**Background**

We sell consumer electronics online and want a foldable quadcopter camera drone for beginners who travel. It reaches them by parcel, so whatever breaks in transit or on the first bad landing comes back to us as a return. It must arrive assembled and ready to fly.

**Goals**

- 15 minutes of flight on one charge.
- Take-off mass under 250 g, the limit above which many buyers face more rules.
- Total lift of at least 1.5 times its weight, for a moderate breeze.
- Folded, blades included, no more than 190 x 130 x 90 mm.
- The camera view can be set in flight anywhere from level to straight down.
- It holds its position outdoors, and indoors near the floor.
- Control from a handset, and live picture on a phone, to 300 m in the open.
- An open arm takes a 10 N sideways push at its rotor without damage.
- The owner changes the battery without tools, and a broken blade with at most a small screwdriver.

**Constraints**

- 50,000 a year. Shop price about 130 USD, which leaves 45 USD for the finished drone ex works.
- Dry weather, 0 to 40 °C.
- The battery charges within 3 hours from a 5 V, 1 A supply through a micro USB plug (opening 8 x 3 mm). Recordings go to a micro SD card.
- The maker has moulding, toolmaking, stamping, ultrasonic welding, printing and painting, a board assembly line and final assembly. Nearby suppliers offer turned, milled, die-cast, sintered, sheet, wire and die-cut parts, springs, magnets, motors, cells and optics.

# The design

**What fifteen minutes asks of the rotors**

Hover power sets the battery, and the battery sets the mass. I give each rotor a diameter of 145 mm, two 66 mm blades on pivots 6.5 mm from the axis. At 0.69 N each, enough to hover at 280 g, the ideal power is about 2.9 W (induced air speed 4.2 m/s). A 100 mm rotor would fold smaller but needs 1.45 times that. I estimate 7.1 mN m at 7,500 rpm in hover, which is 5.6 W at the shaft, and 11.9 mN m for 1.15 N at 9,700 rpm.

With the electronics the drone draws about 4.5 A at 7.4 V. Two 1,200 mAh pouch cells give 1.2 / 4.5 = 0.27 h, or 16 minutes. Full thrust takes 9.7 A, and 10 C cells allow 12 A.

**Arms that pass over each other**

A rotor of 72.5 mm radius should not blow onto a body 38 mm wide to each side, so I put its axis at least 111 mm from the centre line. With hinges at x 28 and 29 the arms come out 97 mm (front) and 99 mm (rear) from hinge to rotor. The hinges are only 92 mm apart, so folded arms overlap. Side by side they would add a 26 mm pod to each flank and break the 130 mm limit.

So I stack them. The front pods' bases are 46 mm above the floor, the rear ones 5.7 mm. The rear rotors end at 42.3 mm, and the lowest point of the front arms, legs aside, is at 44.1 mm. The price is a fixed order: rear arms fold first. The high front pods carry legs to the floor, and the tail stands on two feet of the hull.

**Cheap motors, geared down**

Brushless motors need a three-phase driver each. A brushed coreless motor needs one switch and a diode, and the cost aim decides for it. The 10 x 20 mm can gives 1.18 mN m per ampere. Driving the rotor directly it would need 6 A in hover and lose 6² x 0.52 = 19 W. Through a 9-tooth pinion and a 45-tooth crown gear, at an assumed 92% efficiency, it takes 1.4 A and loses about 1.5 W. The switch chops the supply, so the pack gives only about 1 A for it.

A crown gear lets the can lie along the arm, which keeps the front pod 21 mm high. Motor saddles and bearing tower belong to one moulding, so no joint lies between the two axes of the mesh. A squeezed rubber pad on the arm's cover presses the can up into its saddles. The rotor blows through slots over the can and out below.

The controller holds each motor to 2.3 A; blocked, it would draw 7.4 / 0.52 = 14 A. At the limit the rotor gets (2.3 - 0.1) x 1.18 x 5 x 0.92 = 11.9 mN m, just what full thrust needs. This takes about 7.2 V at the motor, so top thrust sags as the pack empties.

The rotor shaft is headed, ground steel in two 2 x 5 x 2.3 mm ball bearings. The acetal hub is pressed on to a 0.1 mm feeler, which leaves that end float.

**Blades the owner can change**

At 9,700 rpm a nylon blade of about 0.95 g, with its centre of mass 34 mm out, pulls with some 33 N. A 3.8 mm post on the hub takes this, so the screw only holds the blade down. It is a washer-head screw with a cross recess, reached from above. The free pivots let the blades fold for the box and give way in a strike.

**Hinges that click**

Each arm's drum turns on a post of the hull and a pin of the top cover, drawn together by one screw from below. An O-ring squeezed by 0.45 of 2 mm takes up play and adds friction. Two lobes on the drum click into a grooved leaf of the top cover, one open and one folded. I estimate 2 to 3 N at the rotor to leave a click. Even 2 N x 97 mm = 194 mN m is 16 times the rotor's peak reaction.

Buttresses on the hull stop the open arm. The arm's root has 2.2 mm flanks, where the rest of the shell has 1.2 mm, because a push against the stop bends it there.

**One tilt axis for the camera**

A three-axis gimbal steadies the picture better, but adds two motors, mass and cost. I take one axis with a 1.7 g servo inside the head, beside an off-centre lens. The head weighs about 6 g; even at its full 12 mm depth that is 0.7 mN m, against 8 mN m rated. The trunnions run in plain bores split between camera base and yoke cover. Both are hollow: the cables leave through one, the servo's output through the other.

**Battery, boards and leads**

The pack slides in from the tail onto a two-blade plug and is held by a moulded latch. Its own board carries fuse, protection and charger, so it charges outside the drone. The cells have 1.3 mm above them to swell.

The flight board, with the control radio, lies on the deck, partly over the battery. The satellite board hangs under the nose of the top cover with its antenna upward, for position outdoors. A camera in the belly watches the floor indoors. The video board sits in the camera base beside the card slot. Its Wi-Fi antenna is a wire that leaves the belly and hangs free.

Motor leads run inside the arms, round a sleeve in each hinge drum, and loop to their sockets.

**Making 50,000**

At this volume steel moulds pay, so body, arms, legs and battery case are injection moulded in ABS, the arms in a heat-resistant grade, with 1.2 mm walls (mostly 1 mm in camera and battery case) and 0.6 to 1 degree of draft. Screws form their own threads in cored holes, which saves inserts. Lenses are milky polycarbonate, blades and pinions PA6, hubs and crown gears acetal. The camera window is laser-cut acrylic; pads and foam are die-cut. Left and right arms are mirror images, so four shells and four covers each need their own cavity. That is the dear side of this layout.

**Assembly and service**

Arms are built first: bearings, gear and shaft, hub, motor, cover. The hull then takes deck, flight board, button, visor and light strip, and the finished camera unit from below. Arms and O-rings go on their posts and all leads are plugged in. The satellite lead is long enough for the top cover to lie beside the hull meanwhile. Eight screws from below close the cover. Blades and battery come last. To change an arm, the shop opens those eight screws.

**Check against the brief**

- Flight time, 15 min: to be tested. The 16 minutes assume hover and a fully emptied pack. Fifteen take 4.5 x 0.25 = 1.13 Ah, which leaves 6% to land on; if the pack must keep more, or gives less at 0 °C, it needs larger cells or a lighter drone.
- Mass under 250 g: missed. I budgeted 235 g, but the pieces add up to an estimated 266 g. Cells and motors alone are 83 g, and smaller ones would cost flight time or run hotter. So the ABS mouldings must lose 266 - 250 = 16 g in walls and ribs, and several grams more because 266 g is an estimate; where they can spare it has to be worked out, and thinner arms would eat into the margin for the 10 N push.
- Lift 1.5 times weight: to be tested. Calculated 4 x 1.15 / 2.61 N = 1.76 at 266 g and 7.4 V, less on a low pack. With hot motors the lowered current limit takes it toward 4 x 0.69 / 2.61 = 1.06, short of the 1.5 until they cool. That stays open: the motors need larger cans or more cooling air, or the client must say how long 1.5 has to last, which I have yet to ask.
- Folded size: met, about 169 x 118 x 79 mm over finger cup, blades and blade screws, against 190 x 130 x 90.
- Camera from level to straight down: met in hover, 90° of travel. In forward flight the nose dips, and a level view then needs travel above level, which the model lacks; the servo's range must grow by that lean.
- Holding position, and 300 m range: to be tested.
- 10 N push: to be tested. I estimate first yield at 15 to 19 N past the open stop.
- Battery without tools, blades with a screwdriver: met, by a thumb latch and one cross-recess screw per blade.
- Ready to fly from the box: met once the pack is charged; it ships assembled, with its blades folded.
- Parcel and a bad landing: not shown. The blow on a front leg, held by one 1.7 mm screw, has to be worked out, and the drone drop-tested boxed and bare.
- Charging in 3 hours: to be tested. 8.9 Wh at 5 W is 1.8 h before losses and tapering.
- 0 to 40 °C: to be tested. In hover the motor may warm by 45 K, and 85 °C is close to where ABS softens. At 2.3 A the winding alone loses 2.3² x 0.52 = 2.8 W, against 1.5 W in all in hover, so long full thrust could take the can past 100 °C. A saddle that gives would let the pad push the pinion too deep into the crown gear, which could jam the rotor and drop the drone, so arm shells and covers are moulded in a heat-resistant ABS that softens above 100 °C, and the controller eases off full thrust before the cans get that hot. It reckons their heat from the current it reads in each motor, and lowers the 2.3 A limit toward the 1.4 A of hover; how long full thrust lasts is for the test to show. This ABS is dearer and somewhat more brittle.
- Card and plug: met for the card, micro SD. The battery case has an 8.2 x 4 mm opening for the plug, but the micro USB socket isn't in the model yet and must be placed on the battery board.
- 45 USD: not costed; parts, moulds and labour have to be added up before release. Brushed motors, one tilt axis, plain bores and self-threading screws serve it.

The model below still has the heavier mouldings, and lacks the USB socket and the camera's travel above level. I will not release it until all three are put right.

design.py (build123d, millimetres) builds the pieces and their assembly, and ends with product, the parts list, where each made piece names the folder of its shop programs. Its other words: bodies: what moves as one, the first standing still; joins: how the copies of a body hold; joints: a tree, each at 0 in the pose drawn; stops: copies that meet at the end of a range; couples: gears, screws, belts and cables; followers: pushed along until they touch; cables: drawn only; order: each copy with the way it comes from, and how far; show: about six seconds of the product at work; limbs: a latch, tab or flap that bends as part of its piece; yearly: how many are made in a year; spec: the ratings, loads, sizes and flows of such a product; drives: what moves each axis; tools: tool points with their payload; balances: it walks, flies, swims or balances; tolerances: datums, sizes and fits that matter, by piece. Part 1 of 3:

FILE: design.py
"""Folding quadcopter camera drone. The nose points to -y, +x is its left, and its legs end at z = 0; on the floor it leans back 1 degree onto its feet."""
import functools
import math

from build123d import *


WALL, THIN = 1.2, 1.0  # body and arms; camera, battery case and ribs
DRAFT, BOSS_DRAFT = 1.0, 0.6
SEAM, RUN = 0.1, 0.2  # play at lips and notches, and of moulded running fits
LEAD_IN = 0.4  # chamfer on pins, posts and their bores

# Thread-forming screws: thread, pilot, clearance hole, counterbore, boss, tube round the counterbore
SMALL = (1.4, 1.1, 1.6, 2.9, 3.2, 4.7)
LARGE = (1.7, 1.35, 1.9, 3.5, 4.0, 5.6)
SHORT, LONG, BODY_LENGTH = 4, 5, 6  # screw lengths
TUBE = 3.4  # height of the tube that sinks a small screw's head

# Hull
BELLY, REAR_BELLY, CHINE, CHINE_INSET = 19, 17.5, 23, 3.3  # the two bottoms, and the chamfer along them
KEEL_HALF, KEEL_FRONT, KEEL_END = 23.6, -74.5, 26
KEEL_NOSE = [(16.5, KEEL_FRONT), (20, -71), (KEEL_HALF, -49)]
EAR_TOP, RAMP = 22, 14  # the plates under the rear hinges; y of the step in the belly
EAR_SOLE = [(21, RAMP), (21.6, 26.5), (35, 35.2), (32.6, 49), (23.5, 51.6), (0, 56.4, 60)]
EAR_PLAN = [(KEEL_HALF - 0.1, 8.4), (KEEL_HALF - 0.1, KEEL_END), (36.4, 34.4), (33.8, 50), (24, 52.6), (0, 57.2, 60)]
SHOULDER, RIM, WAIST = 46.3, 61, -26  # underside of the shoulders, top seam, and y where the top cover comes down
LEDGE = SHOULDER + WALL
NOSE_TIP, NOSE_CORNER, SHOULDER_CORNER = -103.6, (26.6, -100.6), (37.8, -48.4)
WAIST_HALF, WAIST_TAPER = 28.4, 0.075
CHIN = [(SHOULDER, 13, 2.2), (48.1, 5.4, 1.6), (49.5, 3, 1.4), (RIM, 0, 0)]  # height, nose set back, shoulder tucked in
DOME = [(RIM, 0, 0, 50), (64.5, 0.3, 0.2, 44), (67.1, 1.8, 1.2, 37), (69.3, 5, 4, 29), (70.7, 9.5, 8, 22), (71.3, 14, 12, 17)]  # height, inset, nose set back, tail
CROWN = DOME[-1][0]
TAIL, BLOCK_BOTTOM, BLOCK_TOP = 57, 33.6, 45.7
BLOCK_PLAN = [(17.4, 20), (36, 35.4, 1.5), (33, 55, 2), (15, 55.6)]
FOOT_X, FOOT_Y, FOOT_THICK, FOOT_SOLE = 18.3, (15.6, 37.4), 3.2, 2.5
FOOT_WINDOW = (20.5, 31.5, 5.5, 14)
RIB_PITCH, RIB_COUNT, RIB_START = 2.7, 12, -20.5
GROOVE_PITCH, GROOVE_COUNT, GROOVE_Y = 3.45, 8, (17, 42)
VENT, VENT_PITCH = (1.0, 3.2), 5.1
LATCH_NOTCH = (8.5, 46.5)  # half width, front edge
NOSE_SCREW, LEDGE_SCREW, DECK_SCREWS = (25, -77.7), (25.4, -8.5), [(21, -12), (21, 19)]
NOSE_POST = 51.5
SHOULDER_RIBS = (27, -40.4, -36.4)  # their inner end, and y of each
VISOR_END, VISOR_BOTTOM, STRIP_BOTTOM, STRIP_TAB = -93.5, 50.5, 57.3, (7, 64)
VISOR_JOG = (-95.5, 52.4)  # the step in its lower rear corner
VISOR_SCREW, SHELF, STRIP_PEG, NOSE_LAMP_BOARD = (10, -89.5), VISOR_BOTTOM + 1.4, (17.5, -94.5), (-14, 14, -96.4, -86.5)

# Battery and deck
BAY_HALF, BAY_FRONT, DECK = 19, -16.4, 44.8  # the bay is high enough for a pack whose cells have room to swell
DECK_END, DECK_REST = 50, -49  # its rear edge, and y of the two ribs of the hull that carry its front
DECK_WINDOWS = [(-33.8, 21, 26), (6.4, 21, 24), (34.5, 32, 22)]  # y, width, length
PACK_END, PACK_CHAMFER, MOUTH_CHAMFER = 60, 1.5, (55.2, 1.4, 0.8)  # the mouth's lead-in: start, length, height
PACK_GRIP = (11, 66, 4)  # the finger cup on the pack's tail: half width, end, height
PACK_PLAN = [(18.7, BAY_FRONT + 1, 2), (18.7, PACK_END - 3.4, 2), (0, PACK_END, 50)]
PACK_SPLIT, PACK_TOP = 38.5, DECK - RUN
CELL, CELL_Y, CELL_Z = (34, 50, 8), 29.6, 26.3  # 803450 pouch
CELL_TAB, BULKHEAD = (8, 4, 0.15), (3.3, 4.4)  # a cell's two tabs: x, width, thickness; the wall between cells and board
LATCH_ROOT, LATCH_HALF, LATCH_TIP, LATCH_CATCH, LATCH_LIFT = 30, 7.5, 54, 0.9, 6.4
LATCH_THICK, LATCH_GAP, LATCH_DRAFT = 1.6, 1.5, 0.7  # the tongue and the room over it, at its root; both open out by the draft
LATCH_PAD, LATCH_FALL = LATCH_NOTCH[1] + 0.5, 0.6  # the thumb pad's front edge; the tongue's top falls by this from there to its tip
PACK_BOARD, PACK_BOARD_Z, PACK_PEGS = (-17.1, 17.1, -14, 3.1), 33.9, [(-14.4, -3), (14, -11.6)]
PACK_POSTS = [(-6.4, -10), (14.4, 0.2)]
TAB_PAD_Y, CHARGE_LAMP = 0.8, (9, -11.8)
CONTACT_Z, CONTACT_PITCH, USB_Y = 36.5, 5, -4.6  # blade connector; micro USB B socket
FLIGHT_BOARD, FLIGHT_Z, FLIGHT_SCREWS = (-17, 17, -53, 22), 50.5, [(14, -28), (14, 6)]
BUTTON_Y, BUTTON_D, BUTTON_TRAVEL, BUTTON_PLAY, BUTTON_SUNK = -8, 9, 0.25, 0.4, 0.3
BOARD_RIBS = (DECK_REST, BUTTON_Y, 20.8)  # y of the deck's ribs under the sockets and the switch
SWITCH_SIDE, SWITCH_BODY, SWITCH_HEIGHT, SWITCH_BUTTON = 6, 3.5, 5, 3.5  # tactile switch
LEAD_PAD, ANTENNA_PAD, NOSE_LAMP_PAD, POD_LAMP_PAD = (2.5, -25), (-14, -19), (1, -88.2), (3.4, 0.9)
SATELLITE_BOARD, SATELLITE_Z, SATELLITE_SCREW = (-15.5, 15.5, -90, -62), 57.5, (12.8, -77)
PATCH, PATCH_FEED = (18, 2), 1.5
BAROMETER, FOAM, FOAM_CORNER = (11.5, -16), (8, 5, 3), 0.8  # its place on the flight board, and the foam over it
BOARD, PEG = 0.8, 1.5  # thickness, and the holes for locating pegs
# Connectors: ways, pitch, length, width, height with the plug in
MOTOR_PLUG = (2, 2.5, 7.5, 3.8, 8.1)  # JST EH
LAMP_PLUG, SERVO_PLUG, LINK_PLUG = ((ways, 1.0, ways + 2, 2.9, 6.3) for ways in (2, 3, 6))  # JST SH
CAMERA_WAYS, FLOW_WAYS, FLAT_PITCH, FLAT_SOCKET = 16, 8, 0.5, (-1.2, 4.4, 2)  # Hirose FH12: back, mouth, height
MOTOR_SOCKETS, POD_LAMP_SOCKET = [(11.5, -37), (11.5, 18.2)], (4.1, 18)
NOSE_LAMP_SOCKET, VIDEO_SOCKET, SATELLITE_SOCKET = (11.5, -49), (-10, -49), (1.5, -49)

# Arms. An arm's own frame has its origin on the rotor axis in the pod's base, and x points outward. Pairs are (front, rear).
HINGE = ((29, -49.8), (28, 42))
PIVOT = ((-96.6, 10.7), (-98.6, -9.5))  # the hinge axis in the arm's frame
SWEEP = (-19, 24.5)  # the open arms against the x axis
FOLD, PACKED_ASIDE = (109.3, -115), (0, 8)  # until the pods rest against the body; the blades then lie this far off their arm
BASE = (46, 5.7)  # heights of the pods' bases
TONGUE = (3.5, 16.5)  # underside of the arm's root
DRUM = 6.2  # radius round the hinge
BACK = ([(-10, 11.6), (-78, 14.5)], [(-10, 15.2), (-62, 22.8), (-80, 26.3)])  # heights of the arm's back
CRANK = (((-83, -6.9), (-68.8, 10.2)), ((-76.5, -9.8), (-91.4, 6.2)))  # the step under the root
TONGUE_EDGE = (((-83, -6.9), (-73, 8.9)), CRANK[1])  # where the root's two flanks start
ARM_SCREWS = ([(-49.8, 0), (-75, -4), (-65.3, 5.6)], [(-55, 0), (-73.3, -5.5), (-84, 3)])
STUD = (((-85.5, 4.2), 2.4), ((-87.1, -4.9), 1.8))  # place and diameter, under the arm's root
PIP = (-19.8, 1.8)  # on the wedge under a rear motor: place, diameter
CUP = (8, 5.8)  # the cover's part of the drum: its reach from the hinge axis, and its height
ROOT_WALL, ROOT_FLOOR, ROOT_STEP, ROOT_REACH = 2.2, 2, 3.2, 11  # the thicker flanks, floor and step of the arm's root, and how far they run past the step
OPEN_STOP = [(12.3, 0), (14.5, 0), (14.5, 2.2), (19, 2.8), (19, 4), (14.5, 4), (14.5, 12), (12.3, 12)]  # along and off the front arm's flank
WIRE_WINDOW, SLEEVE_D = (134, 226), 6  # the way in which the leads leave the drum, and the sleeve that keeps them off the pin
# Detent: a leaf of the top cover with a V groove, into which one lobe of the drum clicks when open and another when folded
DETENT_WAY, DETENT_LEAF = (180, 90), ((-5, 5, 1.7), (-4.2, 3.2, 1.3))  # where the left leaves stand; their two edges and their thickness
DETENT_FACE, DETENT_DEPTH, LOBE_NOSE = 6.4, 0.6, 0.4  # from the hinge axis; the lobes' flanks lie at 45 degrees
LOBE_TOP, LOBE_LAP, LEAF_LENGTH = (12, 27.7), 1.2, (13, 11)  # in the arm's frame; how far the leaf reaches down past it; its free length
LIFT = (0, 4)  # the rear pod and its drive stand higher over their base
ARM_HALF, ARM_DRAFT, SLOPE, SLOPE_FROM = 8.6, 0.7, 0.13, -12
ARM_VENT, ARM_VENT_PITCH, ARM_VENT_CENTRE, ARM_VENT_Y = (3.6, 1.3), 6.4, -26.3, 3.6
BULGE_HALF, BULGE_END, BULGE_DEPTH = 2.6, -35.4, 1
COVER_RIB = (7, 0.75, 3.2, -56.5, -10.5)  # along both edges inside the cover: outer face, thickness, height, ends
POD_R, POD_CREASE, POD_TOP, POD_TOP_R = 13.2, 16.5, 21, 11.2
EAR_Y, EAR_STEP, EAR_HEIGHT = 13.6, 11.5, 16.8  # screw columns on the pod
POST_RISE, THRUST_D, RING, RING_SQUEEZE = 2.8, 8.4, (6, 2), 0.45  # hinge post, its thrust face and the friction O-ring
LEG_TOP, LEG_TIP, LEG_FOOT, LEG_TURN, LEG_SCREW = (5.1, 12, 6.9), (5.7, 8.9, 4.5), 3, -16, 7.8  # inner face, outer face, half width
LEG_PLATE = (8.4, THIN)  # the plate on the leg's top: half width, thickness
LEG_SEAT = WALL + 0.5  # under the leg screw's head
LENS_D, LENS_TAB, LENS_PEG, POD_LAMP_Z = 20, (8.4, 7.7), (1.5, 5.5), 3

# Rotor drive, 9 to 45 teeth
MOTOR_D, MOTOR_LENGTH, MOTOR_SHAFT, MOTOR_SHAFT_OUT = 10, 20, 1, 5
MOTOR_FACE, MOTOR_Z, MOTOR_AIR = -13.2, 5.5, 0.3
MOTOR_MIDDLE = MOTOR_FACE - MOTOR_LENGTH / 2
SADDLE = (1.4, 0.9, 0.8)  # at each end of the motor: its length, that of its end stop, and its reach under the axis
PAD, PAD_CORNER, PAD_SQUEEZE = (4.4, 3.2, 1), 0.8, 0.25  # presses the motor up into its saddles
PAD_SEAT = MOTOR_Z - MOTOR_D / 2 + PAD_SQUEEZE - PAD[2]
MODULE, PINION_TEETH, CROWN_TEETH, PINION_SHIFT, BACKLASH = 0.4, 9, 45, 0.35, 0.04
PINION_X, PINION_LENGTH = -11.8, 3.8
CROWN_TOOTH = [(8.8, 0.2, 0.42), (10.2, 0.15, 0.62)]  # radius, half width at the tip and at the root
CROWN_TIP, CROWN_ROOT, CROWN_SEAT, CROWN_DISC = 1.72, 2.52, -0.2, 1.1  # over the motor's axis; thickness
BEARING, TOWER_D, TOWER_BOTTOM = (2, 5, 2.3), 7.4, 10.3  # 682ZZ
SHAFT_D, SHAFT_HEAD, KNURL, KNURL_BORE = 2, (3.2, 0.8), 3.6, 1.91
KNURL_BORE_LIMITS, PINION_BORE_LIMITS = (-0.02, 0.045), (-0.03, 0.03)  # under and over, so that the widest bore still grips its shaft
HUB_R, HUB_HEIGHT, HUB_GAP, HUB_PAD = 10.4, 4.4, 0.3, 0.4
HUB_BORE, HUB_CAP, TIP_ROOM = 4.2, 1, 0.4  # the shaft's tip stays this far from the floor of the bore
END_FLOAT = 0.1  # the hub is pressed on until it just nips a slotted feeler of this thickness on the upper bearing, which is then drawn out
SHAFT_LENGTH = POD_TOP + HUB_GAP + HUB_BORE - TIP_ROOM - MOTOR_Z - CROWN_SEAT

# Blades: station, leading edge, trailing edge, pitch in degrees, thickness
BLADE = [(2.2, 1.8, 1.8, 20, 2.0), (7, 3.5, 4.7, 21, 1.7), (14, 5.8, 8, 20, 1.4), (23, 6.7, 9.4, 17, 1.3), (34, 6.3, 9.1, 13, 1.2),
         (45, 5.2, 7.8, 10, 1.1), (55, 4.1, 5.8, 8, 1.0), (62, 3.1, 3.9, 7, 0.9), (66, 2.3, 2.4, 6, 0.8)]
BLADE_PIVOT, BLADE_AXIS, BLADE_EDGE, BLADE_CAMBER = 6.5, 3.2, 0.5, 0.04
EYE_D, EYE_HEIGHT = 6, 4.9
EYE_PLAY = 0.3  # under the screw's washer, so that the blade swings freely
BLADE_POST = (3.8, EYE_HEIGHT + EYE_PLAY)  # on the hub: diameter, height
BLADE_SCREW = (5, 0.4, 1.3, 8)  # washer, its thickness, height with the head, thread length
# The four arms: name, rear, side, the hub's angle, and how far its two blades are swung
ARMS = [("front left", 0, 1, -155, (31, 42)), ("front right", 0, -1, -165, (105, 99)), ("rear left", 1, 1, -74, (34, 22)), ("rear right", 1, -1, -126, (66, 72))]

# Camera
TILT_AXIS, TILT = (-89, 29.5), 45  # y and z of the axis; degrees below level
CHEEK = [(15, 0), (15.3, 9.8), (18.8, 9.8), (19.5, 9.1), (19.6, 8), (20.6, 7.9), (21.1, 7.4), (21.2, 6), (22.1, 5.9), (22.6, 5.2), (22.9, 0)]  # x, radius
STRUT = (15.4, 19.3, 23.5)  # inner face, outer face, underside
HEAD_FRONT = [(0, 14.6, 10.5, 4), (7, 14.3, 10.2, 4), (9.5, 12.4, 9.6, 4.6)]  # depth, half width, half height, corner radius
HEAD_BACK = [(0, 14.6, 10.5, 4), (6, 14.4, 10, 4), (10.2, 14.2, 7.2, 3.5), (12.2, 13.7, 4.8, 3)]
HEAD_PADS = (3, 6.4, 5.6, 0.5)  # on the head's top: count, pitch, width, height
WINDOW, LENS_X = (21.4, 16.2, 3.6, 0.8), 5  # width, height, corner radius, thickness
TRUNNION, HEAD_SCREW = (6.3, 4.2, 16.2), (-2.2, 6.3)  # outside, bore, end
SERVO, HORN = (12.6, 6.2, 13.4), (-17.7, -16.5, 8, 2.4, 4.6)  # 1.7 g servo; its horn's two faces, reach, width and hub
CAMERA_MODULE, FLOW_MODULE = (8.5, 6), (6.5, 4)  # square body, lens barrel
BASE_TOP, BASE_BACK, BASE_TONGUE, BASE_END, YOKE_END = 33.5, -52, 18.6, -21.5, -69
BASE_SCREWS, YOKE_SCREW = [(16.6, -58.2), (-17.2, -55.2)], (9, -71.7)  # the left one lies between the two grilles
RECESS, RECESS_SIDE, FLOW_Y, CARD_SLOT = 21.5, -14.2, -44, (-16.4, -13, -44, -24)
CARD_SOCKET, CARD_LEGS = (sum(CARD_SLOT[:2]) / 2, sum(CARD_SLOT[2:]) / 2), 8.3  # its two shell legs stand this far to each side
GRILLE, GRILLE_HOLES, GRILLE_PEG = (31.6, 7.6, 6.3, 1.1), (11, 2.4, 1.2), 13.9  # length, width, height, wall; count, pitch, diameter
GRILLE_SIDE_ROWS, GRILLE_ROW_PITCH, GRILLE_BOSS = (1.6, 3.6), 1.7, (4.2, 0.6)  # under its flat face; across its crest; width and height of the boss on one end
FRONT_GRILLE_Y, SIDE_GRILLE = -65, (13.5, -39.4)
VIDEO_Z, VIDEO_SCREWS = 28.5, [(14.2, -48.2), (-8.8, -27.6), (-9.8, -55)]
VIDEO_BOARD = [(13, -66.5, 1), (13, -50.8, 1), (17.4, -50.8, 1), (17.4, -24, 1), (-17.4, -24, 1), (-17.4, -27.3, 1), (-13.2, -27.3, 0.5), (-13.2, -40.7, 0.5),
               (-17.4, -40.7, 1), (-17.4, -45, 1), (-13.2, -45, 1), (-13.2, -66.5, 1)]
LINK_SOCKET, CAMERA_SOCKET, SERVO_SOCKET, FLOW_SOCKET = (-7.4, -62.5), (5.2, -60.4), (-3.6, -54.6), (-1.6, -29.6)
WIFI_MODULE, WIFI_PAD, ANTENNA_HOLE = (10.2, -31.4), (15.4, -40.2), (-16.6, -61)


# Shapes that mouldings are made of

def lean(height, draft=DRAFT):
    return abs(height) * math.tan(math.radians(draft))


def both(half):
    """An outline from its left half."""
    return [*half, *((-c[0], *c[1:]) for c in reversed(half) if c[0])]


def sides(*places):
    """These places and their mirror images."""
    return [(s * p[0], *p[1:]) for p in places for s in (1, -1)]


def outline(corners, z=0.0, inset=0.0):
    """A closed wire at height z through corners (x, y) or (x, y, radius), drawn in by inset."""
    points = [Vector(c[0], c[1], z) for c in corners]
    pairs = list(zip(points, points[1:] + points[:1]))
    ways = [(b - a).normalized() for a, b in pairs]
    hand = math.copysign(1, sum(a.cross(b).Z for a, b in pairs))
    ends = []
    for corner, point, before, after in zip(corners, points, ways[-1:] + ways, ways):
        turn = math.atan2(before.cross(after).Z, before.dot(after))
        point = point + Vector(0, 0, hand).cross(before + after) * (inset / (1 + before.dot(after)))
        radius = max(corner[2] - inset * math.copysign(1, turn * hand), 0.3) if len(corner) > 2 and corner[2] else 0
        reach = radius * math.tan(abs(turn) / 2)
        ends.append((point - before * reach, before, point + after * reach))
    edges = []
    for (start, way, end), following in zip(ends, ends[1:] + ends[:1]):
        if (end - start).length > 1e-6:
            edges.append(Edge.make_tangent_arc(start, way, end))
        edges.append(Edge.make_line(end, following[0]))
    return Wire(edges)


def prism(corners, z0, z1, draft=0.0, inset=0.0):
    """An outline at z0, carried up or down to z1 and narrowing by the draft."""
    if not draft:
        return Solid.extrude(Face(outline(corners, z0, inset)), (0, 0, z1 - z0))
    return Solid.make_loft([outline(corners, z0, inset), outline(corners, z1, inset + lean(z1 - z0, draft))], ruled=True)


def rectangle(x0, x1, y0, y1, radius=0):
    return [(x0, y0, radius), (x1, y0, radius), (x1, y1, radius), (x0, y1, radius)]


def slab(x0, x1, y0, y1, z0, z1, draft=0.0, radius=0):
    return prism(rectangle(x0, x1, y0, y1, radius), z0, z1, draft)


def peg(x, y, z0, z1, d, draft=0.0):
    """A round boss or core pin of diameter d at z0, narrowing toward z1."""
    plane = Plane((x, y, z0), z_dir=(0, 0, z1 - z0))
    if not draft:
        return Solid.make_cylinder(d / 2, abs(z1 - z0), plane)
    return Solid.make_cone(d / 2, d / 2 - lean(z1 - z0, draft), abs(z1 - z0), plane)


def boss(x, y, tip, root, d):
    """A post of diameter d at its tip, thickening toward its root."""
    return peg(x, y, tip, root, d, -BOSS_DRAFT)


def pin(x, y, tip, root, d):
    """A boss with a lead-in at its tip."""
    r, way = d / 2, math.copysign(1, root - tip)
    return Pos(x, y) * turned([(0, tip), (r - LEAD_IN, tip), (r, tip + way * LEAD_IN), (r + lean(abs(root - tip) - LEAD_IN, BOSS_DRAFT), root), (0, root)])


def rib(x0, x1, y0, y1, tip, root, radius=0):
    """A rib of this outline at its tip, thickening toward its root."""
    return slab(x0, x1, y0, y1, tip, root, -BOSS_DRAFT, radius)


def rod(x0, x1, y, z, d):
    """A cylinder along x."""
    return Solid.make_cylinder(d / 2, x1 - x0, Plane((x0, y, z), x_dir=(0, 1, 0), z_dir=(1, 0, 0)))


def across_x(profile, x0=-60, x1=60):
    """A side profile (y, z), carried from x0 to x1."""
    return Plane.YZ * prism(profile, x0, x1)


def across_y(profile, y0=-40, y1=40):
    """A profile (x, z), carried from y0 to y1."""
    return Plane.XZ * prism(profile, -y1, -y0)


def turned(profile, axis=Axis.Z):
    """A solid of revolution: (radius, z) about Z, or (x, radius) about X."""
    return Solid.revolve(Plane.XZ * Face(outline(profile)), 360, axis)


def below(z):
    return slab(-200, 200, -200, 200, z - 200, z)


def above(z):
    return slab(-200, 200, -200, 200, z, z + 200)


def mirrored(*shapes):
    """These shapes on the left and on the right."""
    return [twin for shape in shapes for twin in (shape, shape.mirror(Plane.YZ))]


def head_room(x, y, top, screw, depth):
    """Counterbore and clearance hole for a screw that goes up through a post with its top at this height."""
    r, seat = screw[3] / 2, top - WALL
    return Pos(x, y) * turned([(0, top + 0.02), (screw[2] / 2, top + 0.02), (screw[2] / 2, seat), (r, seat), (r + lean(depth, BOSS_DRAFT), seat - depth), (0, seat - depth)])


def pilot(x, y, mouth, depth, screw):
    """The cored hole of a thread-forming screw, with a lead-in; a negative depth goes down."""
    way, r = math.copysign(1, depth), screw[1] / 2
    return Pos(x, y, mouth) * turned([(0, -0.01 * way), (r + 0.2, -0.01 * way), (r, 0.25 * way), (r, depth), (0, depth)])


# Outer forms of the body

def body_plan(nose=0.0, tuck=0.0, tail=None, fuller=0.0):
    """The body from above: nose set back, shoulders tucked in, and a round tail at this y; fuller adds to the corner radii."""
    corner = tail - 3.2 if tail else KEEL_END + 3
    end = (WAIST_HALF - WAIST_TAPER * (corner - WAIST) - 0.14 * tuck, corner)
    return both([(0, NOSE_TIP + nose, 60), (NOSE_CORNER[0] + 0.21 * nose - tuck, NOSE_CORNER[1] + nose, 8.5 + fuller),
                 (SHOULDER_CORNER[0] - tuck, SHOULDER_CORNER[1], 3 + 2 * fuller), (WAIST_HALF - 0.14 * tuck, WAIST + 1), *([(*end, 4 + fuller), (0, tail, 25)] if tail else [end])])


def under_seam(play=0.0, rise=0.0):
    """All that lies under the stepped seam between hull and top cover."""
    steps = [(WAIST - 0.6, RIM), (WAIST, LEDGE), (KEEL_END - 0.6, LEDGE), (KEEL_END + 0.4, EAR_TOP)]
    return across_x([(-160, RIM + rise), *((y + play, z + rise) for y, z in steps), (120, EAR_TOP + rise), (120, -80), (-160, -80)], -100, 100)


@functools.cache
def keel(wall=0.0):
    """The narrow lower body with its chamfered belly; with a wall, the room inside."""
    plan, top = both([*KEEL_NOSE, (KEEL_HALF, KEEL_END + 4)]), SHOULDER + 0.5 + 2 * wall
    rows = [(BELLY + wall, CHINE_INSET + 0.45 * wall), (CHINE + 0.4 * wall, wall), (top, wall - lean(top - CHINE, BOSS_DRAFT))]
    return Solid.make_loft([outline(plan, z, inset) for z, inset in rows], ruled=True)


@functools.cache
def ears(wall=0.0):
    """The lower tail with the two plates under the rear hinges."""
    rows = [(EAR_SOLE, REAR_BELLY + 1.4 * wall, 0.5 * wall), (EAR_PLAN, REAR_BELLY + 3.3 + 0.3 * wall, wall), (EAR_PLAN, CHINE + 1, wall - 0.04)]
    return Solid.make_loft([outline(both(plan), z, inset) for plan, z, inset in rows], ruled=True)


@functools.cache
def shoulders(wall=0.0):
    """The wide upper tray from the nose to the end of the ledge."""
    return Solid.make_loft([outline(body_plan(nose, tuck), z + wall, 0.9 * wall if z < RIM else wall) for z, nose, tuck in CHIN], ruled=True)


@functools.cache
def dome(wall=0.0):
    """The top cover's body: a drafted skirt under a smooth crown."""
    crown = [outline(body_plan(nose, 0, tail, inset), z - wall, inset + 0.95 * wall) for z, inset, nose, tail in DOME]
    skirt = [outline(body_plan(tail=tail), z - wall, 0.95 * wall - lean(RIM - z, BOSS_DRAFT)) for z, tail in ((BLOCK_BOTTOM - 1, TAIL), (RIM - 12.5, TAIL - 0.6), (RIM - 5.5, TAIL - 3))]
    return Solid.make_loft([*skirt, crown[0]], ruled=True).fuse(Solid.make_loft(crown))


@functools.cache
def hinge_block(wall=0.0):
    """The housing over the left rear hinge."""
    roof = across_y([(10, 0), (40, 0), (40, BLOCK_TOP - 2.4 - wall), (25.5, BLOCK_TOP - wall), (10, BLOCK_TOP - wall)], 0, 70)
    return prism(BLOCK_PLAN, BLOCK_BOTTOM - 0.5 - wall, BLOCK_TOP + 1, DRAFT, wall) & roof


def base_room(play=0.0):
    """The part of the keel that the camera base takes."""
    front = across_x([(-110, 0), (BASE_BACK + 0.6 - play, 0), (BASE_BACK - 0.4 - play, BASE_TOP), (-110, BASE_TOP)])
    return front.fuse(slab(-BASE_TONGUE + play, BASE_TONGUE - play, -60, BASE_END - play, 0, CHINE + 2))


@functools.cache
def cheek(wall=0.0):
    """The left cheek of the camera yoke with its strut."""
    (y, z), (inner, outer, under) = TILT_AXIS, STRUT
    (x0, _), (x1, radius), *_, (x2, small), (x3, _) = CHEEK
    profile = [(x0 + wall, 0), (x1 + wall, radius - wall), (outer - 0.6 - 0.5 * wall, radius - wall), (outer - 0.6 * wall, small + 0.6), (x2 - wall, small - 1.5 * wall), (x3 - wall, 0)] if wall else CHEEK
    section = [(inner, z), (inner + 0.1, under), (outer - 0.1, under), (outer, z), (outer - 0.1, BASE_TOP - 0.15), (inner + 0.1, BASE_TOP - 0.15)]
    return (Pos(0, y, z) * Rot(90, 0, 0) * turned(profile, Axis.X)).fuse(Plane.XZ * prism(section, -(KEEL_FRONT + 3.4 + 2 * wall), -(y + 5), inset=wall))


def head_form(rows, wall=0.0, face=1.0):
    """Half of the camera head, rising along z from its parting face; the end face is this many walls thick."""
    sunk = [0.5, *[0.4] * (len(rows) - 2), face]
    return Solid.make_loft([outline(rectangle(-x, x, -y, y, r), depth - wall * k, wall * (0.6 if k == face else 1)) for k, (depth, x, y, r) in zip(sunk, rows)], ruled=True)


# Outer forms of the arms

def flank(rear, k):
    """Start and direction of the root's front (0) or rear (1) flank, which runs to the drum as a tangent."""
    start = Vector(TONGUE_EDGE[rear][k])
    reach = Vector(PIVOT[rear]) - start
    return start, reach.normalized().rotate(Axis.Z, (1, -1)[k] * math.degrees(math.asin(DRUM / reach.length)))


def arm_plan(rear):
    (a, way_a), (b, way_b) = flank(rear, 0), flank(rear, 1)
    corner = a + way_a * ((b - a).cross(way_b).Z / way_a.cross(way_b).Z)
    root = [(b.X, b.Y, 2), (corner.X, corner.Y, DRUM), (a.X, a.Y, 2)]
    flare = [(-72, ARM_HALF, 40)] if rear else [(-54, ARM_HALF, 40), (*CRANK[0][1], 2)]
    return [(-5, -ARM_HALF, 2), (-5, ARM_HALF, 2), *flare, *root, (-62 if rear else -71, -ARM_HALF, 30)]


def arm_floor(x, rear):
    """Height of the arm's underside."""
    return SLOPE * max(SLOPE_FROM - x, 0) * rear


def crank_frame(rear):
    """A frame on the step under the root, with y along the step and x toward the pod."""
    a, b = map(Vector, CRANK[rear])
    return Pos(a) * Rot(0, 0, math.degrees(math.atan2((b - a).Y, (b - a).X)) - 90)


@functools.cache
def under_arm(rear, rise=0.0):
    """All that lies under the arm's underside, raised by rise; with WALL it ends at the seam between cover and shell."""
    end = arm_floor(-115, rear) + rise
    slope = across_y([(70, -90), (70, rise), *[(SLOPE_FROM, rise), (-115, end)] * rear, (-160, end), (-160, -90)], -70, 70)
    top, face = TONGUE[rear] + rise, rise + 0.3
    return slope.fuse(crank_frame(rear) * across_y([(face + lean(top + 5, 2), -5), (face, top), (-110, top), (-110, -5)], -110, 110))


@functools.cache
def arm_form(rear, wall=0.0):
    """Beam, drum and pod of a left arm, from just under its base; with a wall, the room inside."""
    back, crease, top = BACK[rear], POD_CREASE + LIFT[rear], POD_TOP + LIFT[rear]
    side = [(0, -4), (0, back[0][1] - wall), *((x, z - wall, 30) for x, z in back), (-115, back[-1][1] - wall), (-115, -4)]
    beam = (prism(arm_plan(rear), -1 - wall, 28, ARM_DRAFT, wall) & across_y(side)).solid()
    if not wall:
        roof = [face for face in beam.faces() if face.normal_at().Z > 0.9]
        beam = beam.fillet(0.7, Shell(roof).edges().filter_by(lambda edge: sum(edge in face.edges() for face in roof) == 1))
    return beam.fuse(turned([(0, -1.2 - wall), (POD_R - wall, -1.2 - wall), (POD_R - wall - lean(crease), crease - 0.2 * wall), (POD_TOP_R - 0.85 * wall, top - wall), (0, top - wall)]))


def arm_screws(rear):
    """x, y and the height of the tube's top for the five screws of an arm cover."""
    return [(x, y, arm_floor(x, rear) + TUBE + 0.3 * (rear and x < 0)) for x, y in [*ARM_SCREWS[rear], (0, EAR_Y), (0, -EAR_Y)]]


def arm_place(rear, side, fold=0.0):
    """Where an arm's frame lies; side is 1 on the left and -1 on the right, where the pieces are mirror images."""
    (x, y), (px, py) = HINGE[rear], PIVOT[rear]
    return Pos(side * x, y, BASE[rear]) * Rot(0, 0, 90 - side * (90 - SWEEP[rear] - fold)) * Pos(-px, -side * py, 0)


def root_height(rear):
    return BASE[rear] + TONGUE[rear]


def drum_top(rear):
    return BASE[rear] + BACK[rear][-1][1]


def leading_flank(rear):
    """A frame on the flank of the open left arm that meets its stop: x runs outward from the drum, and y is square to the flank."""
    start, way = flank(rear, rear)
    tangent = start + way * way.dot(Vector(PIVOT[rear]) - start)
    return arm_place(rear, 1) * Plane(tangent, x_dir=-way, z_dir=(0, 0, 1)).location * Pos(0, (1, -1)[rear] * lean(TONGUE[rear] + 1, ARM_DRAFT), -BASE[rear])


def open_stops():
    """The buttresses on the hull that stop the left arms when open; folded, their pods rest against the body."""
    height, top = 4, root_height(1) + POST_RISE
    front = leading_flank(0) * prism([(x, -y) for x, y in OPEN_STOP], root_height(0) + height, LEDGE - 0.2, -BOSS_DRAFT, lean(height, BOSS_DRAFT))
    inner = BAY_HALF + 0.3
    walls = [rib(inner, 27, 48.4, 52, top, BELLY + 0.1) & (ears(0.3) + above(EAR_TOP - 0.5)), rib(inner, inner + WALL, 44, 50, top, BELLY + 0.1), rib(inner, 23.6, 50.1, 51.3, BLOCK_BOTTOM - RUN, top - 0.5)]
    return [front & shoulders(0.3), *(wall - leading_flank(1) * slab(0, 20, -10, 0, 0, 40) for wall in walls)]


def detent_vee(half):
    """Nose and left flank of a lobe that points along y, out to this half width."""
    apex = DETENT_FACE + DETENT_DEPTH + LOBE_NOSE * (math.sqrt(2) - 1)
    return [(0, apex, LOBE_NOSE), (half, apex - half)]


def lobes(rear):
    """The two lobes on the drum of a left arm."""
    top, bottom, inside = LOBE_TOP[rear], TONGUE[rear] + CUP[1] - 0.5, sum(RING) / 2 + RING[1] / 2 + RUN
    lobe = prism(both([*detent_vee(1.3), (2.2, inside + 0.2), (2.2, inside - 0.5), (0, inside)]), top, bottom, -BOSS_DRAFT)
    lobe &= turned([(0, bottom), (DETENT_FACE + 2, bottom), (DETENT_FACE + 2, top - 1.6), (DETENT_FACE + 0.3, top + 0.1), (0, top + 0.1)])
    return [Pos(*PIVOT[rear]) * Rot(0, 0, DETENT_WAY[rear] - 90 - SWEEP[rear] - fold) * lobe for fold in (0, FOLD[rear])]


def leaf_frame(rear):
    """A frame on the left hinge's axis at the tip of its leaf, with y toward the leaf."""
    return Pos(*HINGE[rear], BASE[rear] + LOBE_TOP[rear] - LOBE_LAP) * Rot(0, 0, DETENT_WAY[rear] - 90)


def leaf(rear):
    x0, x1, thick = DETENT_LEAF[rear]
    nose, (half, _) = detent_vee(detent_vee(0)[0][1] - DETENT_FACE)
    section = [(x0, DETENT_FACE), (-half, DETENT_FACE), nose, (half, DETENT_FACE), (x1, DETENT_FACE), (x1, DETENT_FACE + thick), (x0, DETENT_FACE + thick)]
    return leaf_frame(rear) * prism(section, 0, 16, -BOSS_DRAFT, lean(LOBE_LAP, BOSS_DRAFT))


def cup_room(rear, play=0.0):
    """The part of the drum that belongs to the arm's cover."""
    reach, height = CUP
    end, top = (crank_frame(rear).inverse() * Pos(*PIVOT[rear])).position.X + reach + play, TONGUE[rear] + height
    return crank_frame(rear) * across_y([(end, TONGUE[rear]), (end - lean(height, 2), top), (-60, top), (-60, TONGUE[rear])], -40, 60)


def leg_section(depth, inset=0.0):
    """The leg at this depth under the pod: flat inside, and curved like the pod outside."""
    inner, outer, half = (a + (b - a) * depth / BASE[0] + s * inset for a, b, s in zip(LEG_TOP, LEG_TIP, (1, -1, -1)))
    edge, z = outer - half ** 2 / (2 * POD_R), -depth
    return Wire([Edge.make_line((inner, half, z), (inner, -half, z)), Edge.make_line((inner, -half, z), (edge, -half, z)),
                 Edge.make_three_point_arc((edge, -half, z), (outer, 0, z), (edge, half, z)), Edge.make_line((edge, half, z), (inner, half, z))])


def blade_line(row, y):
    """The point of a blade's camber line at y; the leading edge is at +y."""
    x, lead, trail, pitch, _ = row
    along = (y + trail) / (lead + trail)
    return Vector(x, y, BLADE_AXIS + y * math.tan(math.radians(pitch)) + 4 * BLADE_CAMBER * (lead + trail) * along * (1 - along))


def blade_section(row):
    _, lead, trail, _, thick = row
    points = [(blade_line(row, y), Vector(0, 0, t / 2)) for y, t in ((lead, max(BLADE_EDGE, thick - 0.7)), ((lead - trail) / 2, thick), (-trail, max(BLADE_EDGE, thick - 0.9)))]
    upper, lower = [p + t for p, t in points], [p - t for p, t in reversed(points)]
    return Wire([Edge.make_three_point_arc(*upper), Edge.make_line(upper[-1], lower[0]), Edge.make_three_point_arc(*lower), Edge.make_line(lower[-1], upper[0])])


# Body

def hull_posts():
    """x, y, top, foot and screw of the hollow posts through which the top cover is screwed on, on the left."""
    return [(*NOSE_SCREW, NOSE_POST, SHOULDER + 0.3, LARGE), (*HINGE[0], root_height(0) + POST_RISE, SHOULDER + 0.3, LARGE),
            (*HINGE[1], root_height(1) + POST_RISE, REAR_BELLY + 0.3, LARGE), (*LEDGE_SCREW, SHOULDER + TUBE, SHOULDER, SMALL)]


def hinge_notch():
    """The gap in the left shoulder through which the front arm swings."""
    return across_x([(-69, LEDGE + 1.4), (-29, LEDGE + 1.4), (-28.6, RIM + 2), (-69.4, RIM + 2)], KEEL_HALF, 50)


def nose_room(bottom, play=0.0):
    """The part of the nose that visor and light strip take."""
    y, z = VISOR_JOG[0] - play, VISOR_JOG[1] + play
    return across_x([(-130, bottom), (y - lean(z - bottom, 10), bottom), (y, z), (VISOR_END - play - lean(RIM - z, 2), z), (VISOR_END - play + lean(4, 2), RIM + 4), (-130, RIM + 4)])


def foot_window():
    y0, y1, z0, z1 = FOOT_WINDOW
    return Plane.YZ * slab(y0, y1, z0, z1, FOOT_X + FOOT_THICK, FOOT_X - FOOT_THICK, 2, 0.8)


def latch_notch():
    half, front = LATCH_NOTCH
    return slab(-half, half, front, 70, REAR_BELLY - 1, EAR_TOP + 1, DRAFT, 1.5)


def mouth_sill():
    """The lead-in on the hull's rim under the battery's mouth."""
    y, length, height = MOUTH_CHAMFER
    return across_x([(y, EAR_TOP), (y + length, EAR_TOP - height), (80, EAR_TOP - height), (80, EAR_TOP + 1), (y, EAR_TOP + 1)], -BAY_HALF, BAY_HALF)


def make_hull():
    half, front = LATCH_NOTCH
    with BuildPart() as hull:
        add([keel() & slab(-50, 50, -120, KEEL_END + 1, 0, 60), ears(), shoulders()])
        add([keel(WALL) & slab(-50, 50, -120, KEEL_END + 2, 0, 60), ears(WALL), shoulders(WALL)], mode=Mode.SUBTRACT)
        add(under_seam(), mode=Mode.INTERSECT)
        add([base_room(), nose_room(VISOR_BOTTOM), *mirrored(hinge_notch())], mode=Mode.SUBTRACT)
        # cooling ribs that rise toward the step, with vents between every second pair
        ribs = [(k - (RIB_COUNT - 1) / 2) * RIB_PITCH for k in range(RIB_COUNT)]
        add([across_x([(RIB_START, BELLY + 0.1), (RIB_START, BELLY - 0.3), (RAMP - 0.3, REAR_BELLY + 0.05), (RAMP + 0.5, BELLY + 0.1)], x - WALL / 2, x + WALL / 2) for x in ribs])
        with BuildSketch(Plane.XY.offset(BELLY - 0.1)):
            with Locations((0, RIB_START + 2.2 + VENT_PITCH)):
                with GridLocations(2 * RIB_PITCH, VENT_PITCH, RIB_COUNT // 2, 3):
                    Rectangle(*VENT)
        extrude(amount=2, mode=Mode.SUBTRACT)
        # grooves and vents under the battery
        with BuildSketch(Plane.XY.offset(REAR_BELLY)):
            with Locations((0, sum(GROOVE_Y) / 2)):
                with GridLocations(GROOVE_PITCH, 0, GROOVE_COUNT, 1):
                    Rectangle(1.9, GROOVE_Y[1] - GROOVE_Y[0])
        extrude(amount=0.7, mode=Mode.SUBTRACT)
        with BuildSketch(Plane.XY.offset(REAR_BELLY)):
            with Locations((0, sum(GROOVE_Y) / 2)):
                with GridLocations(GROOVE_PITCH, VENT_PITCH, GROOVE_COUNT - 2, 5):
                    Rectangle(*VENT)
            with Locations(*sides(HINGE[1])):
                with GridLocations(0, 10.4, 1, 2):
                    Rectangle(2.6, 1.2)
        extrude(amount=2, mode=Mode.SUBTRACT)
        # feet
        add(mirrored(Solid.make_loft([outline(rectangle(FOOT_X - t / 2, FOOT_X + t / 2, FOOT_Y[0] + cut, FOOT_Y[1] - 2 * cut, 0.7), z) for z, t, cut in ((REAR_BELLY + 0.5, FOOT_THICK, 0), (FOOT_SOLE, 2.2, 1.7))], True) - foot_window()))
        # battery rails, the rib under its plug and the rib that its latch catches
        add([*mirrored(rib(15.2, 16.2, BAY_FRONT + 2, 52.6, EAR_TOP, BELLY + 0.1)), rib(-0.6, 0.6, BAY_FRONT - 2.2, BAY_FRONT + 0.6, CONTACT_Z - 2.5 - SEAM, BELLY + 0.5)])
        add(rib(-half - WALL, half + WALL, front - WALL, 60, EAR_TOP - RUN, REAR_BELLY + 1, 2) & ears(WALL / 2))
        add([latch_notch(), mouth_sill()], mode=Mode.SUBTRACT)
        # hinge posts with their thrust faces, stops, and the posts for the top cover's screws
        add(mirrored(*((pin if (x, y) in HINGE else boss)(x, y, top, foot, screw[5]) for x, y, top, foot, screw in hull_posts())))
        add(mirrored(boss(*HINGE[0], root_height(0), SHOULDER + 0.5, THRUST_D), boss(*HINGE[1], root_height(1), REAR_BELLY + 1, THRUST_D)))
        add(mirrored(*open_stops()))
        add(mirrored(*(head_room(x, y, top, screw, top - foot) for x, y, top, foot, screw in hull_posts())), mode=Mode.SUBTRACT)
        # bosses for deck, camera base and visor, and the ribs under the deck's front
        tied = mirrored(*(rib(x - 1.6, x + 4, y - 1.6, y + 1.6, DECK, BELLY, 1.5) for x, y in DECK_SCREWS), rib(BASE_TONGUE + 0.5, 30, DECK_REST - 0.45, DECK_REST + 0.45, DECK, BELLY))
        tied += [rib(x - (1.9 if x > 0 else 8), x + (8 if x > 0 else 1.9), y - 1.9, y + 1.9, BASE_TOP + 6.6, BASE_TOP, 1.8) for x, y in BASE_SCREWS]
        add([*(shape & (keel(WALL / 2) + ears(WALL / 2)) for shape in tied), *mirrored(boss(*VISOR_SCREW, VISOR_BOTTOM, SHOULDER, SMALL[4]) & shoulders(0.3))])
        add([*mirrored(*(pilot(*at, DECK, -LONG, SMALL) for at in DECK_SCREWS), pilot(*VISOR_SCREW, VISOR_BOTTOM, -3.3, SMALL)), *(pilot(*at, BASE_TOP, BODY_LENGTH - 0.5, LARGE) for at in BASE_SCREWS)], mode=Mode.SUBTRACT)
    return hull.part


def tail_mouth():
    y, length, height = MOUTH_CHAMFER
    side = across_x([(40, 10), (40, DECK), (y, DECK), (y + length, DECK + height), (70, DECK + height), (70, 10)])
    return across_y([(-BAY_HALF - 0.3, 10), (BAY_HALF + 0.3, 10), (BAY_HALF, DECK + 1), (-BAY_HALF, DECK + 1)], 30, 80) & side


def strip_tab(play=0.0):
    half, top = STRIP_TAB
    return across_y([(-half - play, RIM - 1), (half + play, RIM - 1), (half - 0.8 + play, top + play), (0.8 - half - play, top + play)], -120, -96)

def make_top_cover():
    with BuildPart() as cover:
        add([dome(), *mirrored(hinge_block())])
        add([dome(WALL), *mirrored(hinge_block(WALL))], mode=Mode.SUBTRACT)
        add([under_seam(SEAM), below(BLOCK_BOTTOM), tail_mouth(), strip_tab(SEAM), *mirrored(peg(*LEDGE_SCREW, SHOULDER, SHOULDER + TUBE, SMALL[5] + 3 * SEAM))], mode=Mode.SUBTRACT)
        # screw bosses, of which four are hinge pins, the rings that brace these and squeeze the friction O-rings, and the detents' leaves
        for rear, roof in ((0, dome(WALL / 2)), (1, hinge_block(WALL / 2))):
            seat = drum_top(rear) + RING[1] - RING_SQUEEZE
            ring = boss(*HINGE[rear], seat, CROWN, RING[0] + 3.2) - peg(*HINGE[rear], seat - 0.1, CROWN + 1, RING[0] + 0.7, BOSS_DRAFT)
            webs = [Pos(*HINGE[rear]) * Rot(0, 0, turn) * rib(-4, 4, -0.5, 0.5, seat + RUN, CROWN) for turn in (0, 90)]
            add(mirrored(*(shape - (above(seat + 1) - roof) for shape in (ring, *webs, leaf(rear), pin(*HINGE[rear], root_height(rear) + POST_RISE, CROWN, LARGE[4])))))
        posts = [boss(*NOSE_SCREW, NOSE_POST, CROWN, LARGE[4]), boss(*LEDGE_SCREW, SHOULDER + TUBE, CROWN, SMALL[4]), boss(*SATELLITE_SCREW, SATELLITE_Z + BOARD, CROWN, SMALL[4])]
        add(mirrored(*(post & dome(WALL / 2) for post in posts)))
        add(mirrored(*(pilot(x, y, top, BODY_LENGTH - 0.4 if screw is LARGE else LONG, screw) for x, y, top, _, screw in hull_posts()), pilot(*SATELLITE_SCREW, SATELLITE_Z + BOARD, SHORT, SMALL)), mode=Mode.SUBTRACT)
        # ribs under the shoulders, which show in the front arms' notches
        add(mirrored(*(rib(SHOULDER_RIBS[0], 45, y - 0.45, y + 0.45, RIM + 0.3, CROWN) & dome(WALL / 2) for y in SHOULDER_RIBS[1:])))
        # the power button's hole
        with Locations((0, BUTTON_Y, CROWN)):
            CounterSinkHole(BUTTON_D / 2 + BUTTON_PLAY, BUTTON_D / 2 + 0.7, 2)
    return cover.part


def make_visor():
    with BuildPart() as visor:
        add(shoulders() & nose_room(VISOR_BOTTOM, SEAM) & below(STRIP_BOTTOM))
        add(shoulders(WALL) & above(VISOR_BOTTOM + WALL), mode=Mode.SUBTRACT)
        # shelf for the lamp board and posts for the light strip
        add(slab(-20.2, 20.2, VISOR_END - 3, VISOR_SCREW[1] + 3, VISOR_BOTTOM, SHELF, 0, 1))
        add([shape for x, y in sides(STRIP_PEG) for shape in (boss(x, y, STRIP_BOTTOM, VISOR_BOTTOM + 0.5, 2.8), peg(x, y, STRIP_BOTTOM, STRIP_BOTTOM + 1.6, 1.6, 2))])
        with Locations(*[(x, y, SHELF) for x, y in sides(VISOR_SCREW)]):
            Hole(SMALL[2] / 2, 2)
    return visor.part


def make_light_strip():
    with BuildPart() as strip:
        add(shoulders() & nose_room(VISOR_BOTTOM, SEAM) & above(STRIP_BOTTOM))
        add(dome() & strip_tab() & above(RIM))
        add(prism(body_plan(), STRIP_BOTTOM - 1, RIM + 6, -DRAFT, 3.2), mode=Mode.SUBTRACT)
        # ears over the visor's pegs
        add([slab(x - 2.1, x + 2.1, y - 4, y + 2.1, STRIP_BOTTOM, STRIP_BOTTOM + WALL, 0, 1.9) for x, y in sides(STRIP_PEG)])
        with Locations(*[(x, y, STRIP_BOTTOM + WALL) for x, y in sides(STRIP_PEG)]):
            Hole(0.85, 2)
    return strip.part


def make_deck():
    """Battery tunnel and board carrier."""
    half, top, (_, length, height) = BAY_HALF + 1.1, DECK + WALL, MOUTH_CHAMFER
    with BuildPart() as deck:
        with BuildSketch(Plane.XY.offset(DECK)):
            add(Face(outline(rectangle(-half, half, DECK_REST - 2, DECK_END, 2))))
            with Locations(*sides(*DECK_SCREWS, (DECK_SCREWS[0][0] - 0.4, DECK_REST))):
                RectangleRounded(2.6, 4, 1)
            with Locations(*sides(*DECK_SCREWS)):
                Circle(SMALL[2] / 2, mode=Mode.SUBTRACT)
            for y, width, run in DECK_WINDOWS:
                with Locations((0, y)):
                    RectangleRounded(width, run, 3, mode=Mode.SUBTRACT)
        extrude(amount=WALL)
        # its rear edge turns up to lead the pack in
        add(across_x([(DECK_END - 2 * length, top), (DECK_END, top), (DECK_END, top + height)]) & slab(-half, half, 0, DECK_END, top, top + 2, 0, 2))
        add(across_x([(DECK_END - 2 * length, DECK), (DECK_END, DECK), (DECK_END, DECK + height)]), mode=Mode.SUBTRACT)
        add(mirrored(*(rib(BAY_HALF + 0.1, half - 0.1, y0, y1, CONTACT_Z - 1, DECK + 0.2) for y0, y1 in ((-9, 16), (22, 30)))))
        add(rib(-17.5, 17.5, BAY_FRONT - THIN, BAY_FRONT - 0.15, CONTACT_Z - 4, DECK + 0.2))
        add(slab(-5, 5, BAY_FRONT - 3, BAY_FRONT + 2, CONTACT_Z - 5, CONTACT_Z + 2.5), mode=Mode.SUBTRACT)
        # posts for the flight board, ribs that bear it where plugs and button are pressed, and stringers to the front one
        add([boss(x, y, FLIGHT_Z, top - 0.2, SMALL[4]) for x, y in sides(*FLIGHT_SCREWS)])
        add([rib(0.8 - half, half - 0.8, y - 0.45, y + 0.45, FLIGHT_Z, top - 0.2) for y in BOARD_RIBS])
        add(mirrored(rib(FLIGHT_SCREWS[0][0] - 0.45, FLIGHT_SCREWS[0][0] + 0.45, DECK_REST, BUTTON_Y, top + 2.4, top - 0.2)))
        add([pilot(x, y, FLIGHT_Z, -SHORT, SMALL) for x, y in sides(*FLIGHT_SCREWS)], mode=Mode.SUBTRACT)
    return deck.part


def make_barometer_foam():
    """Black open-cell foam that keeps draught and light off the barometer; glued down at its two ends, so that the port stays open."""
    with BuildPart() as foam:
        with BuildSketch():
            RectangleRounded(*FOAM[:2], FOAM_CORNER)
        extrude(amount=FOAM[2])
    return foam.part


def make_power_button():
    """It rests on the switch, at its origin; the flange only keeps it in, and stands clear of the cover."""
    roof, r, socket = CROWN - WALL - (FLIGHT_Z + BOARD + SWITCH_HEIGHT), BUTTON_D / 2, (SWITCH_BUTTON + SEAM) / 2
    flange, top = roof - BUTTON_PLAY, roof + WALL - BUTTON_SUNK
    with BuildPart() as button:
        with BuildSketch(Plane.XZ):
            Polygon((0, top - 1.5), (1.2, top - 1.5), (1.35, 0), (socket, 0), (socket, -0.7), (socket + 0.1, -0.9), (2.8, -0.9), (2.95, flange - WALL),
                    (r + 1.4, flange - WALL), (r + 1.4, flange), (r, flange), (r - 0.05, top - 0.3), (r - 0.4, top), (r - 1.2, top), (0, top - 0.3), align=None)
        revolve(axis=Axis.Z)
    return button.part


# Battery pack

def pack_form(end, wall=0.0):
    """Half of the case, from its seam to this height; the chamfer on its nose leads it into the bay."""
    way, nose, chamfer_run = math.copysign(1, end - PACK_SPLIT), PACK_PLAN[0][1], PACK_CHAMFER + 0.3 + 1.42 * wall
    lead = across_x([(nose - 1, end - way * (chamfer_run + 1)), (nose + chamfer_run + 1, end + way), (nose - 1, end + way)])
    return prism(both(PACK_PLAN), PACK_SPLIT - way * wall, end - way * wall, DRAFT, wall) - lead


def pack_ports():
    """Notches for the blade socket and for a micro USB B plug, 8 x 3."""
    z = PACK_BOARD_Z + BOARD
    return [slab(-6.1, 6.1, BAY_FRONT - 1, BAY_FRONT + 3, z - 0.1, PACK_SPLIT + 1, -2), slab(16.9, 21, USB_Y - 4.1, USB_Y + 4.1, z - 0.2, PACK_SPLIT + 1, -2)]


def latch_gap(y):
    """The top of the latch's tongue and the roof over it, at y."""
    rise, fall = lean(y - LATCH_ROOT, LATCH_DRAFT), LATCH_FALL * (y >= LATCH_TIP)
    return EAR_TOP + LATCH_THICK - rise - fall, EAR_TOP + LATCH_THICK + LATCH_GAP + rise


def latch_room(end):
    """The room between tongue and roof, from the root to this y; a slide forms it."""
    sections = [(y, LATCH_HALF + 1 + lean(y - LATCH_ROOT, LATCH_DRAFT), *latch_gap(y)) for y in (LATCH_ROOT, LATCH_PAD, LATCH_TIP, end)]
    return Solid.make_loft([Wire.make_polygon([(-x, y, z0), (x, y, z0), (x, y, z1), (-x, y, z1)]) for y, x, z0, z1 in sections], True)


def make_battery_tray():
    floor, catch, (x, width, _) = EAR_TOP + THIN, LATCH_NOTCH[1] - WALL - RUN, CELL_TAB
    with BuildPart() as tray:
        add(pack_form(EAR_TOP))
        add([pack_form(EAR_TOP, THIN), *pack_ports()], mode=Mode.SUBTRACT)
        # the latch is a tongue with a barb and a ribbed thumb pad, in a tunnel whose roof stops it and shuts off the cells
        add(rib(-LATCH_HALF - 2.3, LATCH_HALF + 2.3, LATCH_ROOT - WALL, PACK_END, CELL_Z, floor - 0.5) & pack_form(EAR_TOP, THIN / 2))
        add(latch_room(PACK_END + 1), mode=Mode.SUBTRACT)
        with BuildSketch(Plane.XY.offset(EAR_TOP)):
            add(Face(outline(rectangle(-LATCH_HALF - 1, LATCH_HALF + 1, LATCH_ROOT, PACK_END + 1))))
            add(Face(outline(rectangle(-LATCH_HALF, LATCH_HALF, LATCH_ROOT - 1, LATCH_TIP))), mode=Mode.SUBTRACT)
        extrude(amount=LATCH_THICK + 0.1, mode=Mode.SUBTRACT)
        low = EAR_TOP - RUN - LATCH_CATCH
        add(across_x([(catch - 3.4, EAR_TOP), (catch - 0.6, low), (catch, low), (catch, EAR_TOP)], -4, 4))
        add(slab(-LATCH_HALF, LATCH_HALF, LATCH_PAD, LATCH_TIP, EAR_TOP, BELLY + 0.5, 2))
        with BuildSketch(Plane.XY.offset(BELLY + 0.5)):
            with Locations((0, (LATCH_PAD + LATCH_TIP) / 2)):
                with GridLocations(0, 1.9, 1, 4):
                    Rectangle(2 * LATCH_HALF - 1, 0.95)
        extrude(amount=-0.5)
        # ribs under the cells, the bulkhead before them with slots for their tabs, and posts for the board
        add(mirrored(rib(13.5, 14.3, BULKHEAD[1] - 0.2, 53, CELL_Z, floor - 0.5), rib(4, 4.8, BULKHEAD[1] - 0.2, LATCH_ROOT - 0.5, CELL_Z, floor - 0.5)))
        slots = mirrored(slab(x - width / 2 - 0.5, x + width / 2 + 0.5, 0, 9, CELL_Z + CELL[2] / 2 - 0.5, PACK_SPLIT + 1, -2))
        add(rib(-20, 20, BULKHEAD[0] + 0.1, BULKHEAD[1] - 0.1, PACK_SPLIT, floor - 0.5) & pack_form(EAR_TOP, THIN / 2) - slots)
        add([boss(*at, PACK_BOARD_Z, floor - 0.5, 2.4) for at in [*PACK_PEGS, *PACK_POSTS]])
        add([peg(*at, PACK_BOARD_Z, PACK_BOARD_Z + 1.4, PEG - SEAM) for at in PACK_PEGS])
    return tray.part


def make_battery_lid():
    half, end, height = PACK_GRIP
    with BuildPart() as lid:
        # the cup on the tail gives a finger its pull, while the thumb presses the latch
        add(slab(-half, half, PACK_END - 8, end, PACK_SPLIT, PACK_SPLIT + height, DRAFT, 3))
        add(slab(WALL - half, half - WALL, PACK_END - 10, end - WALL, PACK_SPLIT + THIN, PACK_TOP, -DRAFT, 2), mode=Mode.SUBTRACT)
        add(pack_form(PACK_TOP))
        add(pack_form(PACK_TOP + WALL - THIN, WALL), mode=Mode.SUBTRACT)
        # tabs that locate it in the tray for ultrasonic welding, the top of the bulkhead, and the charge lamp's hole
        side, front, tip, root = PACK_PLAN[0][0] - THIN - SEAM, PACK_PLAN[0][1] + THIN + SEAM, PACK_SPLIT - 1.2, PACK_TOP - 0.5
        tabs = [*mirrored(rib(side - 1.1, side, -13, -10, tip, root), rib(10.5, 13.5, front, front + 1.1, tip, root)), rib(-2, 2, PACK_END - 3.1, PACK_END - 1.95, tip, root)]
        add([tab & (pack_form(PACK_TOP, THIN / 2) + below(PACK_SPLIT)) for tab in (*tabs, rib(-20, 20, *BULKHEAD, PACK_SPLIT + 0.6, root))])
        with Locations((*CHARGE_LAMP, PACK_TOP)):
            Hole(0.9, 1.5)
    return lid.part


# Camera

def recess(grow=0.0):
    """The hollow in the belly for the flow camera and the side grille."""
    (x, y), (length, width, *_) = SIDE_GRILLE, GRILLE
    x1, y1 = x + width / 2 + SEAM, y + length / 2 + SEAM
    plan = [(RECESS_SIDE, -57.5), (x - width / 2, -57.5), (x - width / 2, y1 - length - 2 * SEAM), (x1, y1 - length - 2 * SEAM), (x1, y1), (x1 - width - 2 * SEAM, y1), (x1 - width - 2 * SEAM, FLOW_Y + 1.5), (RECESS_SIDE, FLOW_Y + 1.5)]
    return prism(plan, BELLY + 0.5 if grow else BELLY - 1, RECESS + grow, 0, -grow)


def grille_places():
    return [Pos(0, FRONT_GRILLE_Y, BELLY), Pos(*SIDE_GRILLE, RECESS) * Rot(0, 0, 90)]


def yoke_room(play=0.0):
    return across_x([(-110, TILT_AXIS[1]), (YOKE_END - play, TILT_AXIS[1]), (YOKE_END - play + 0.5, BASE_TOP + 10), (-110, BASE_TOP + 10)])


def horn_ribs(way):
    """The two ribs in the right cheek that pinch the servo's horn at its hub and its tip, from above (1) or below (-1)."""
    y, z = TILT_AXIS
    ribs = [rib(-21, -15.6, y + reach - 0.5, y + reach + 0.5, z + way * (width / 2 - 0.02), z + way * 10) for reach, width in ((0, HORN[4]), (HORN[2] - 1.9, HORN[3]))]
    return [(shape & cheek(THIN / 2).mirror(Plane.YZ)) - rod(-TRUNNION[2] - RUN, 0, y, z, TRUNNION[0] + RUN) for shape in ribs]
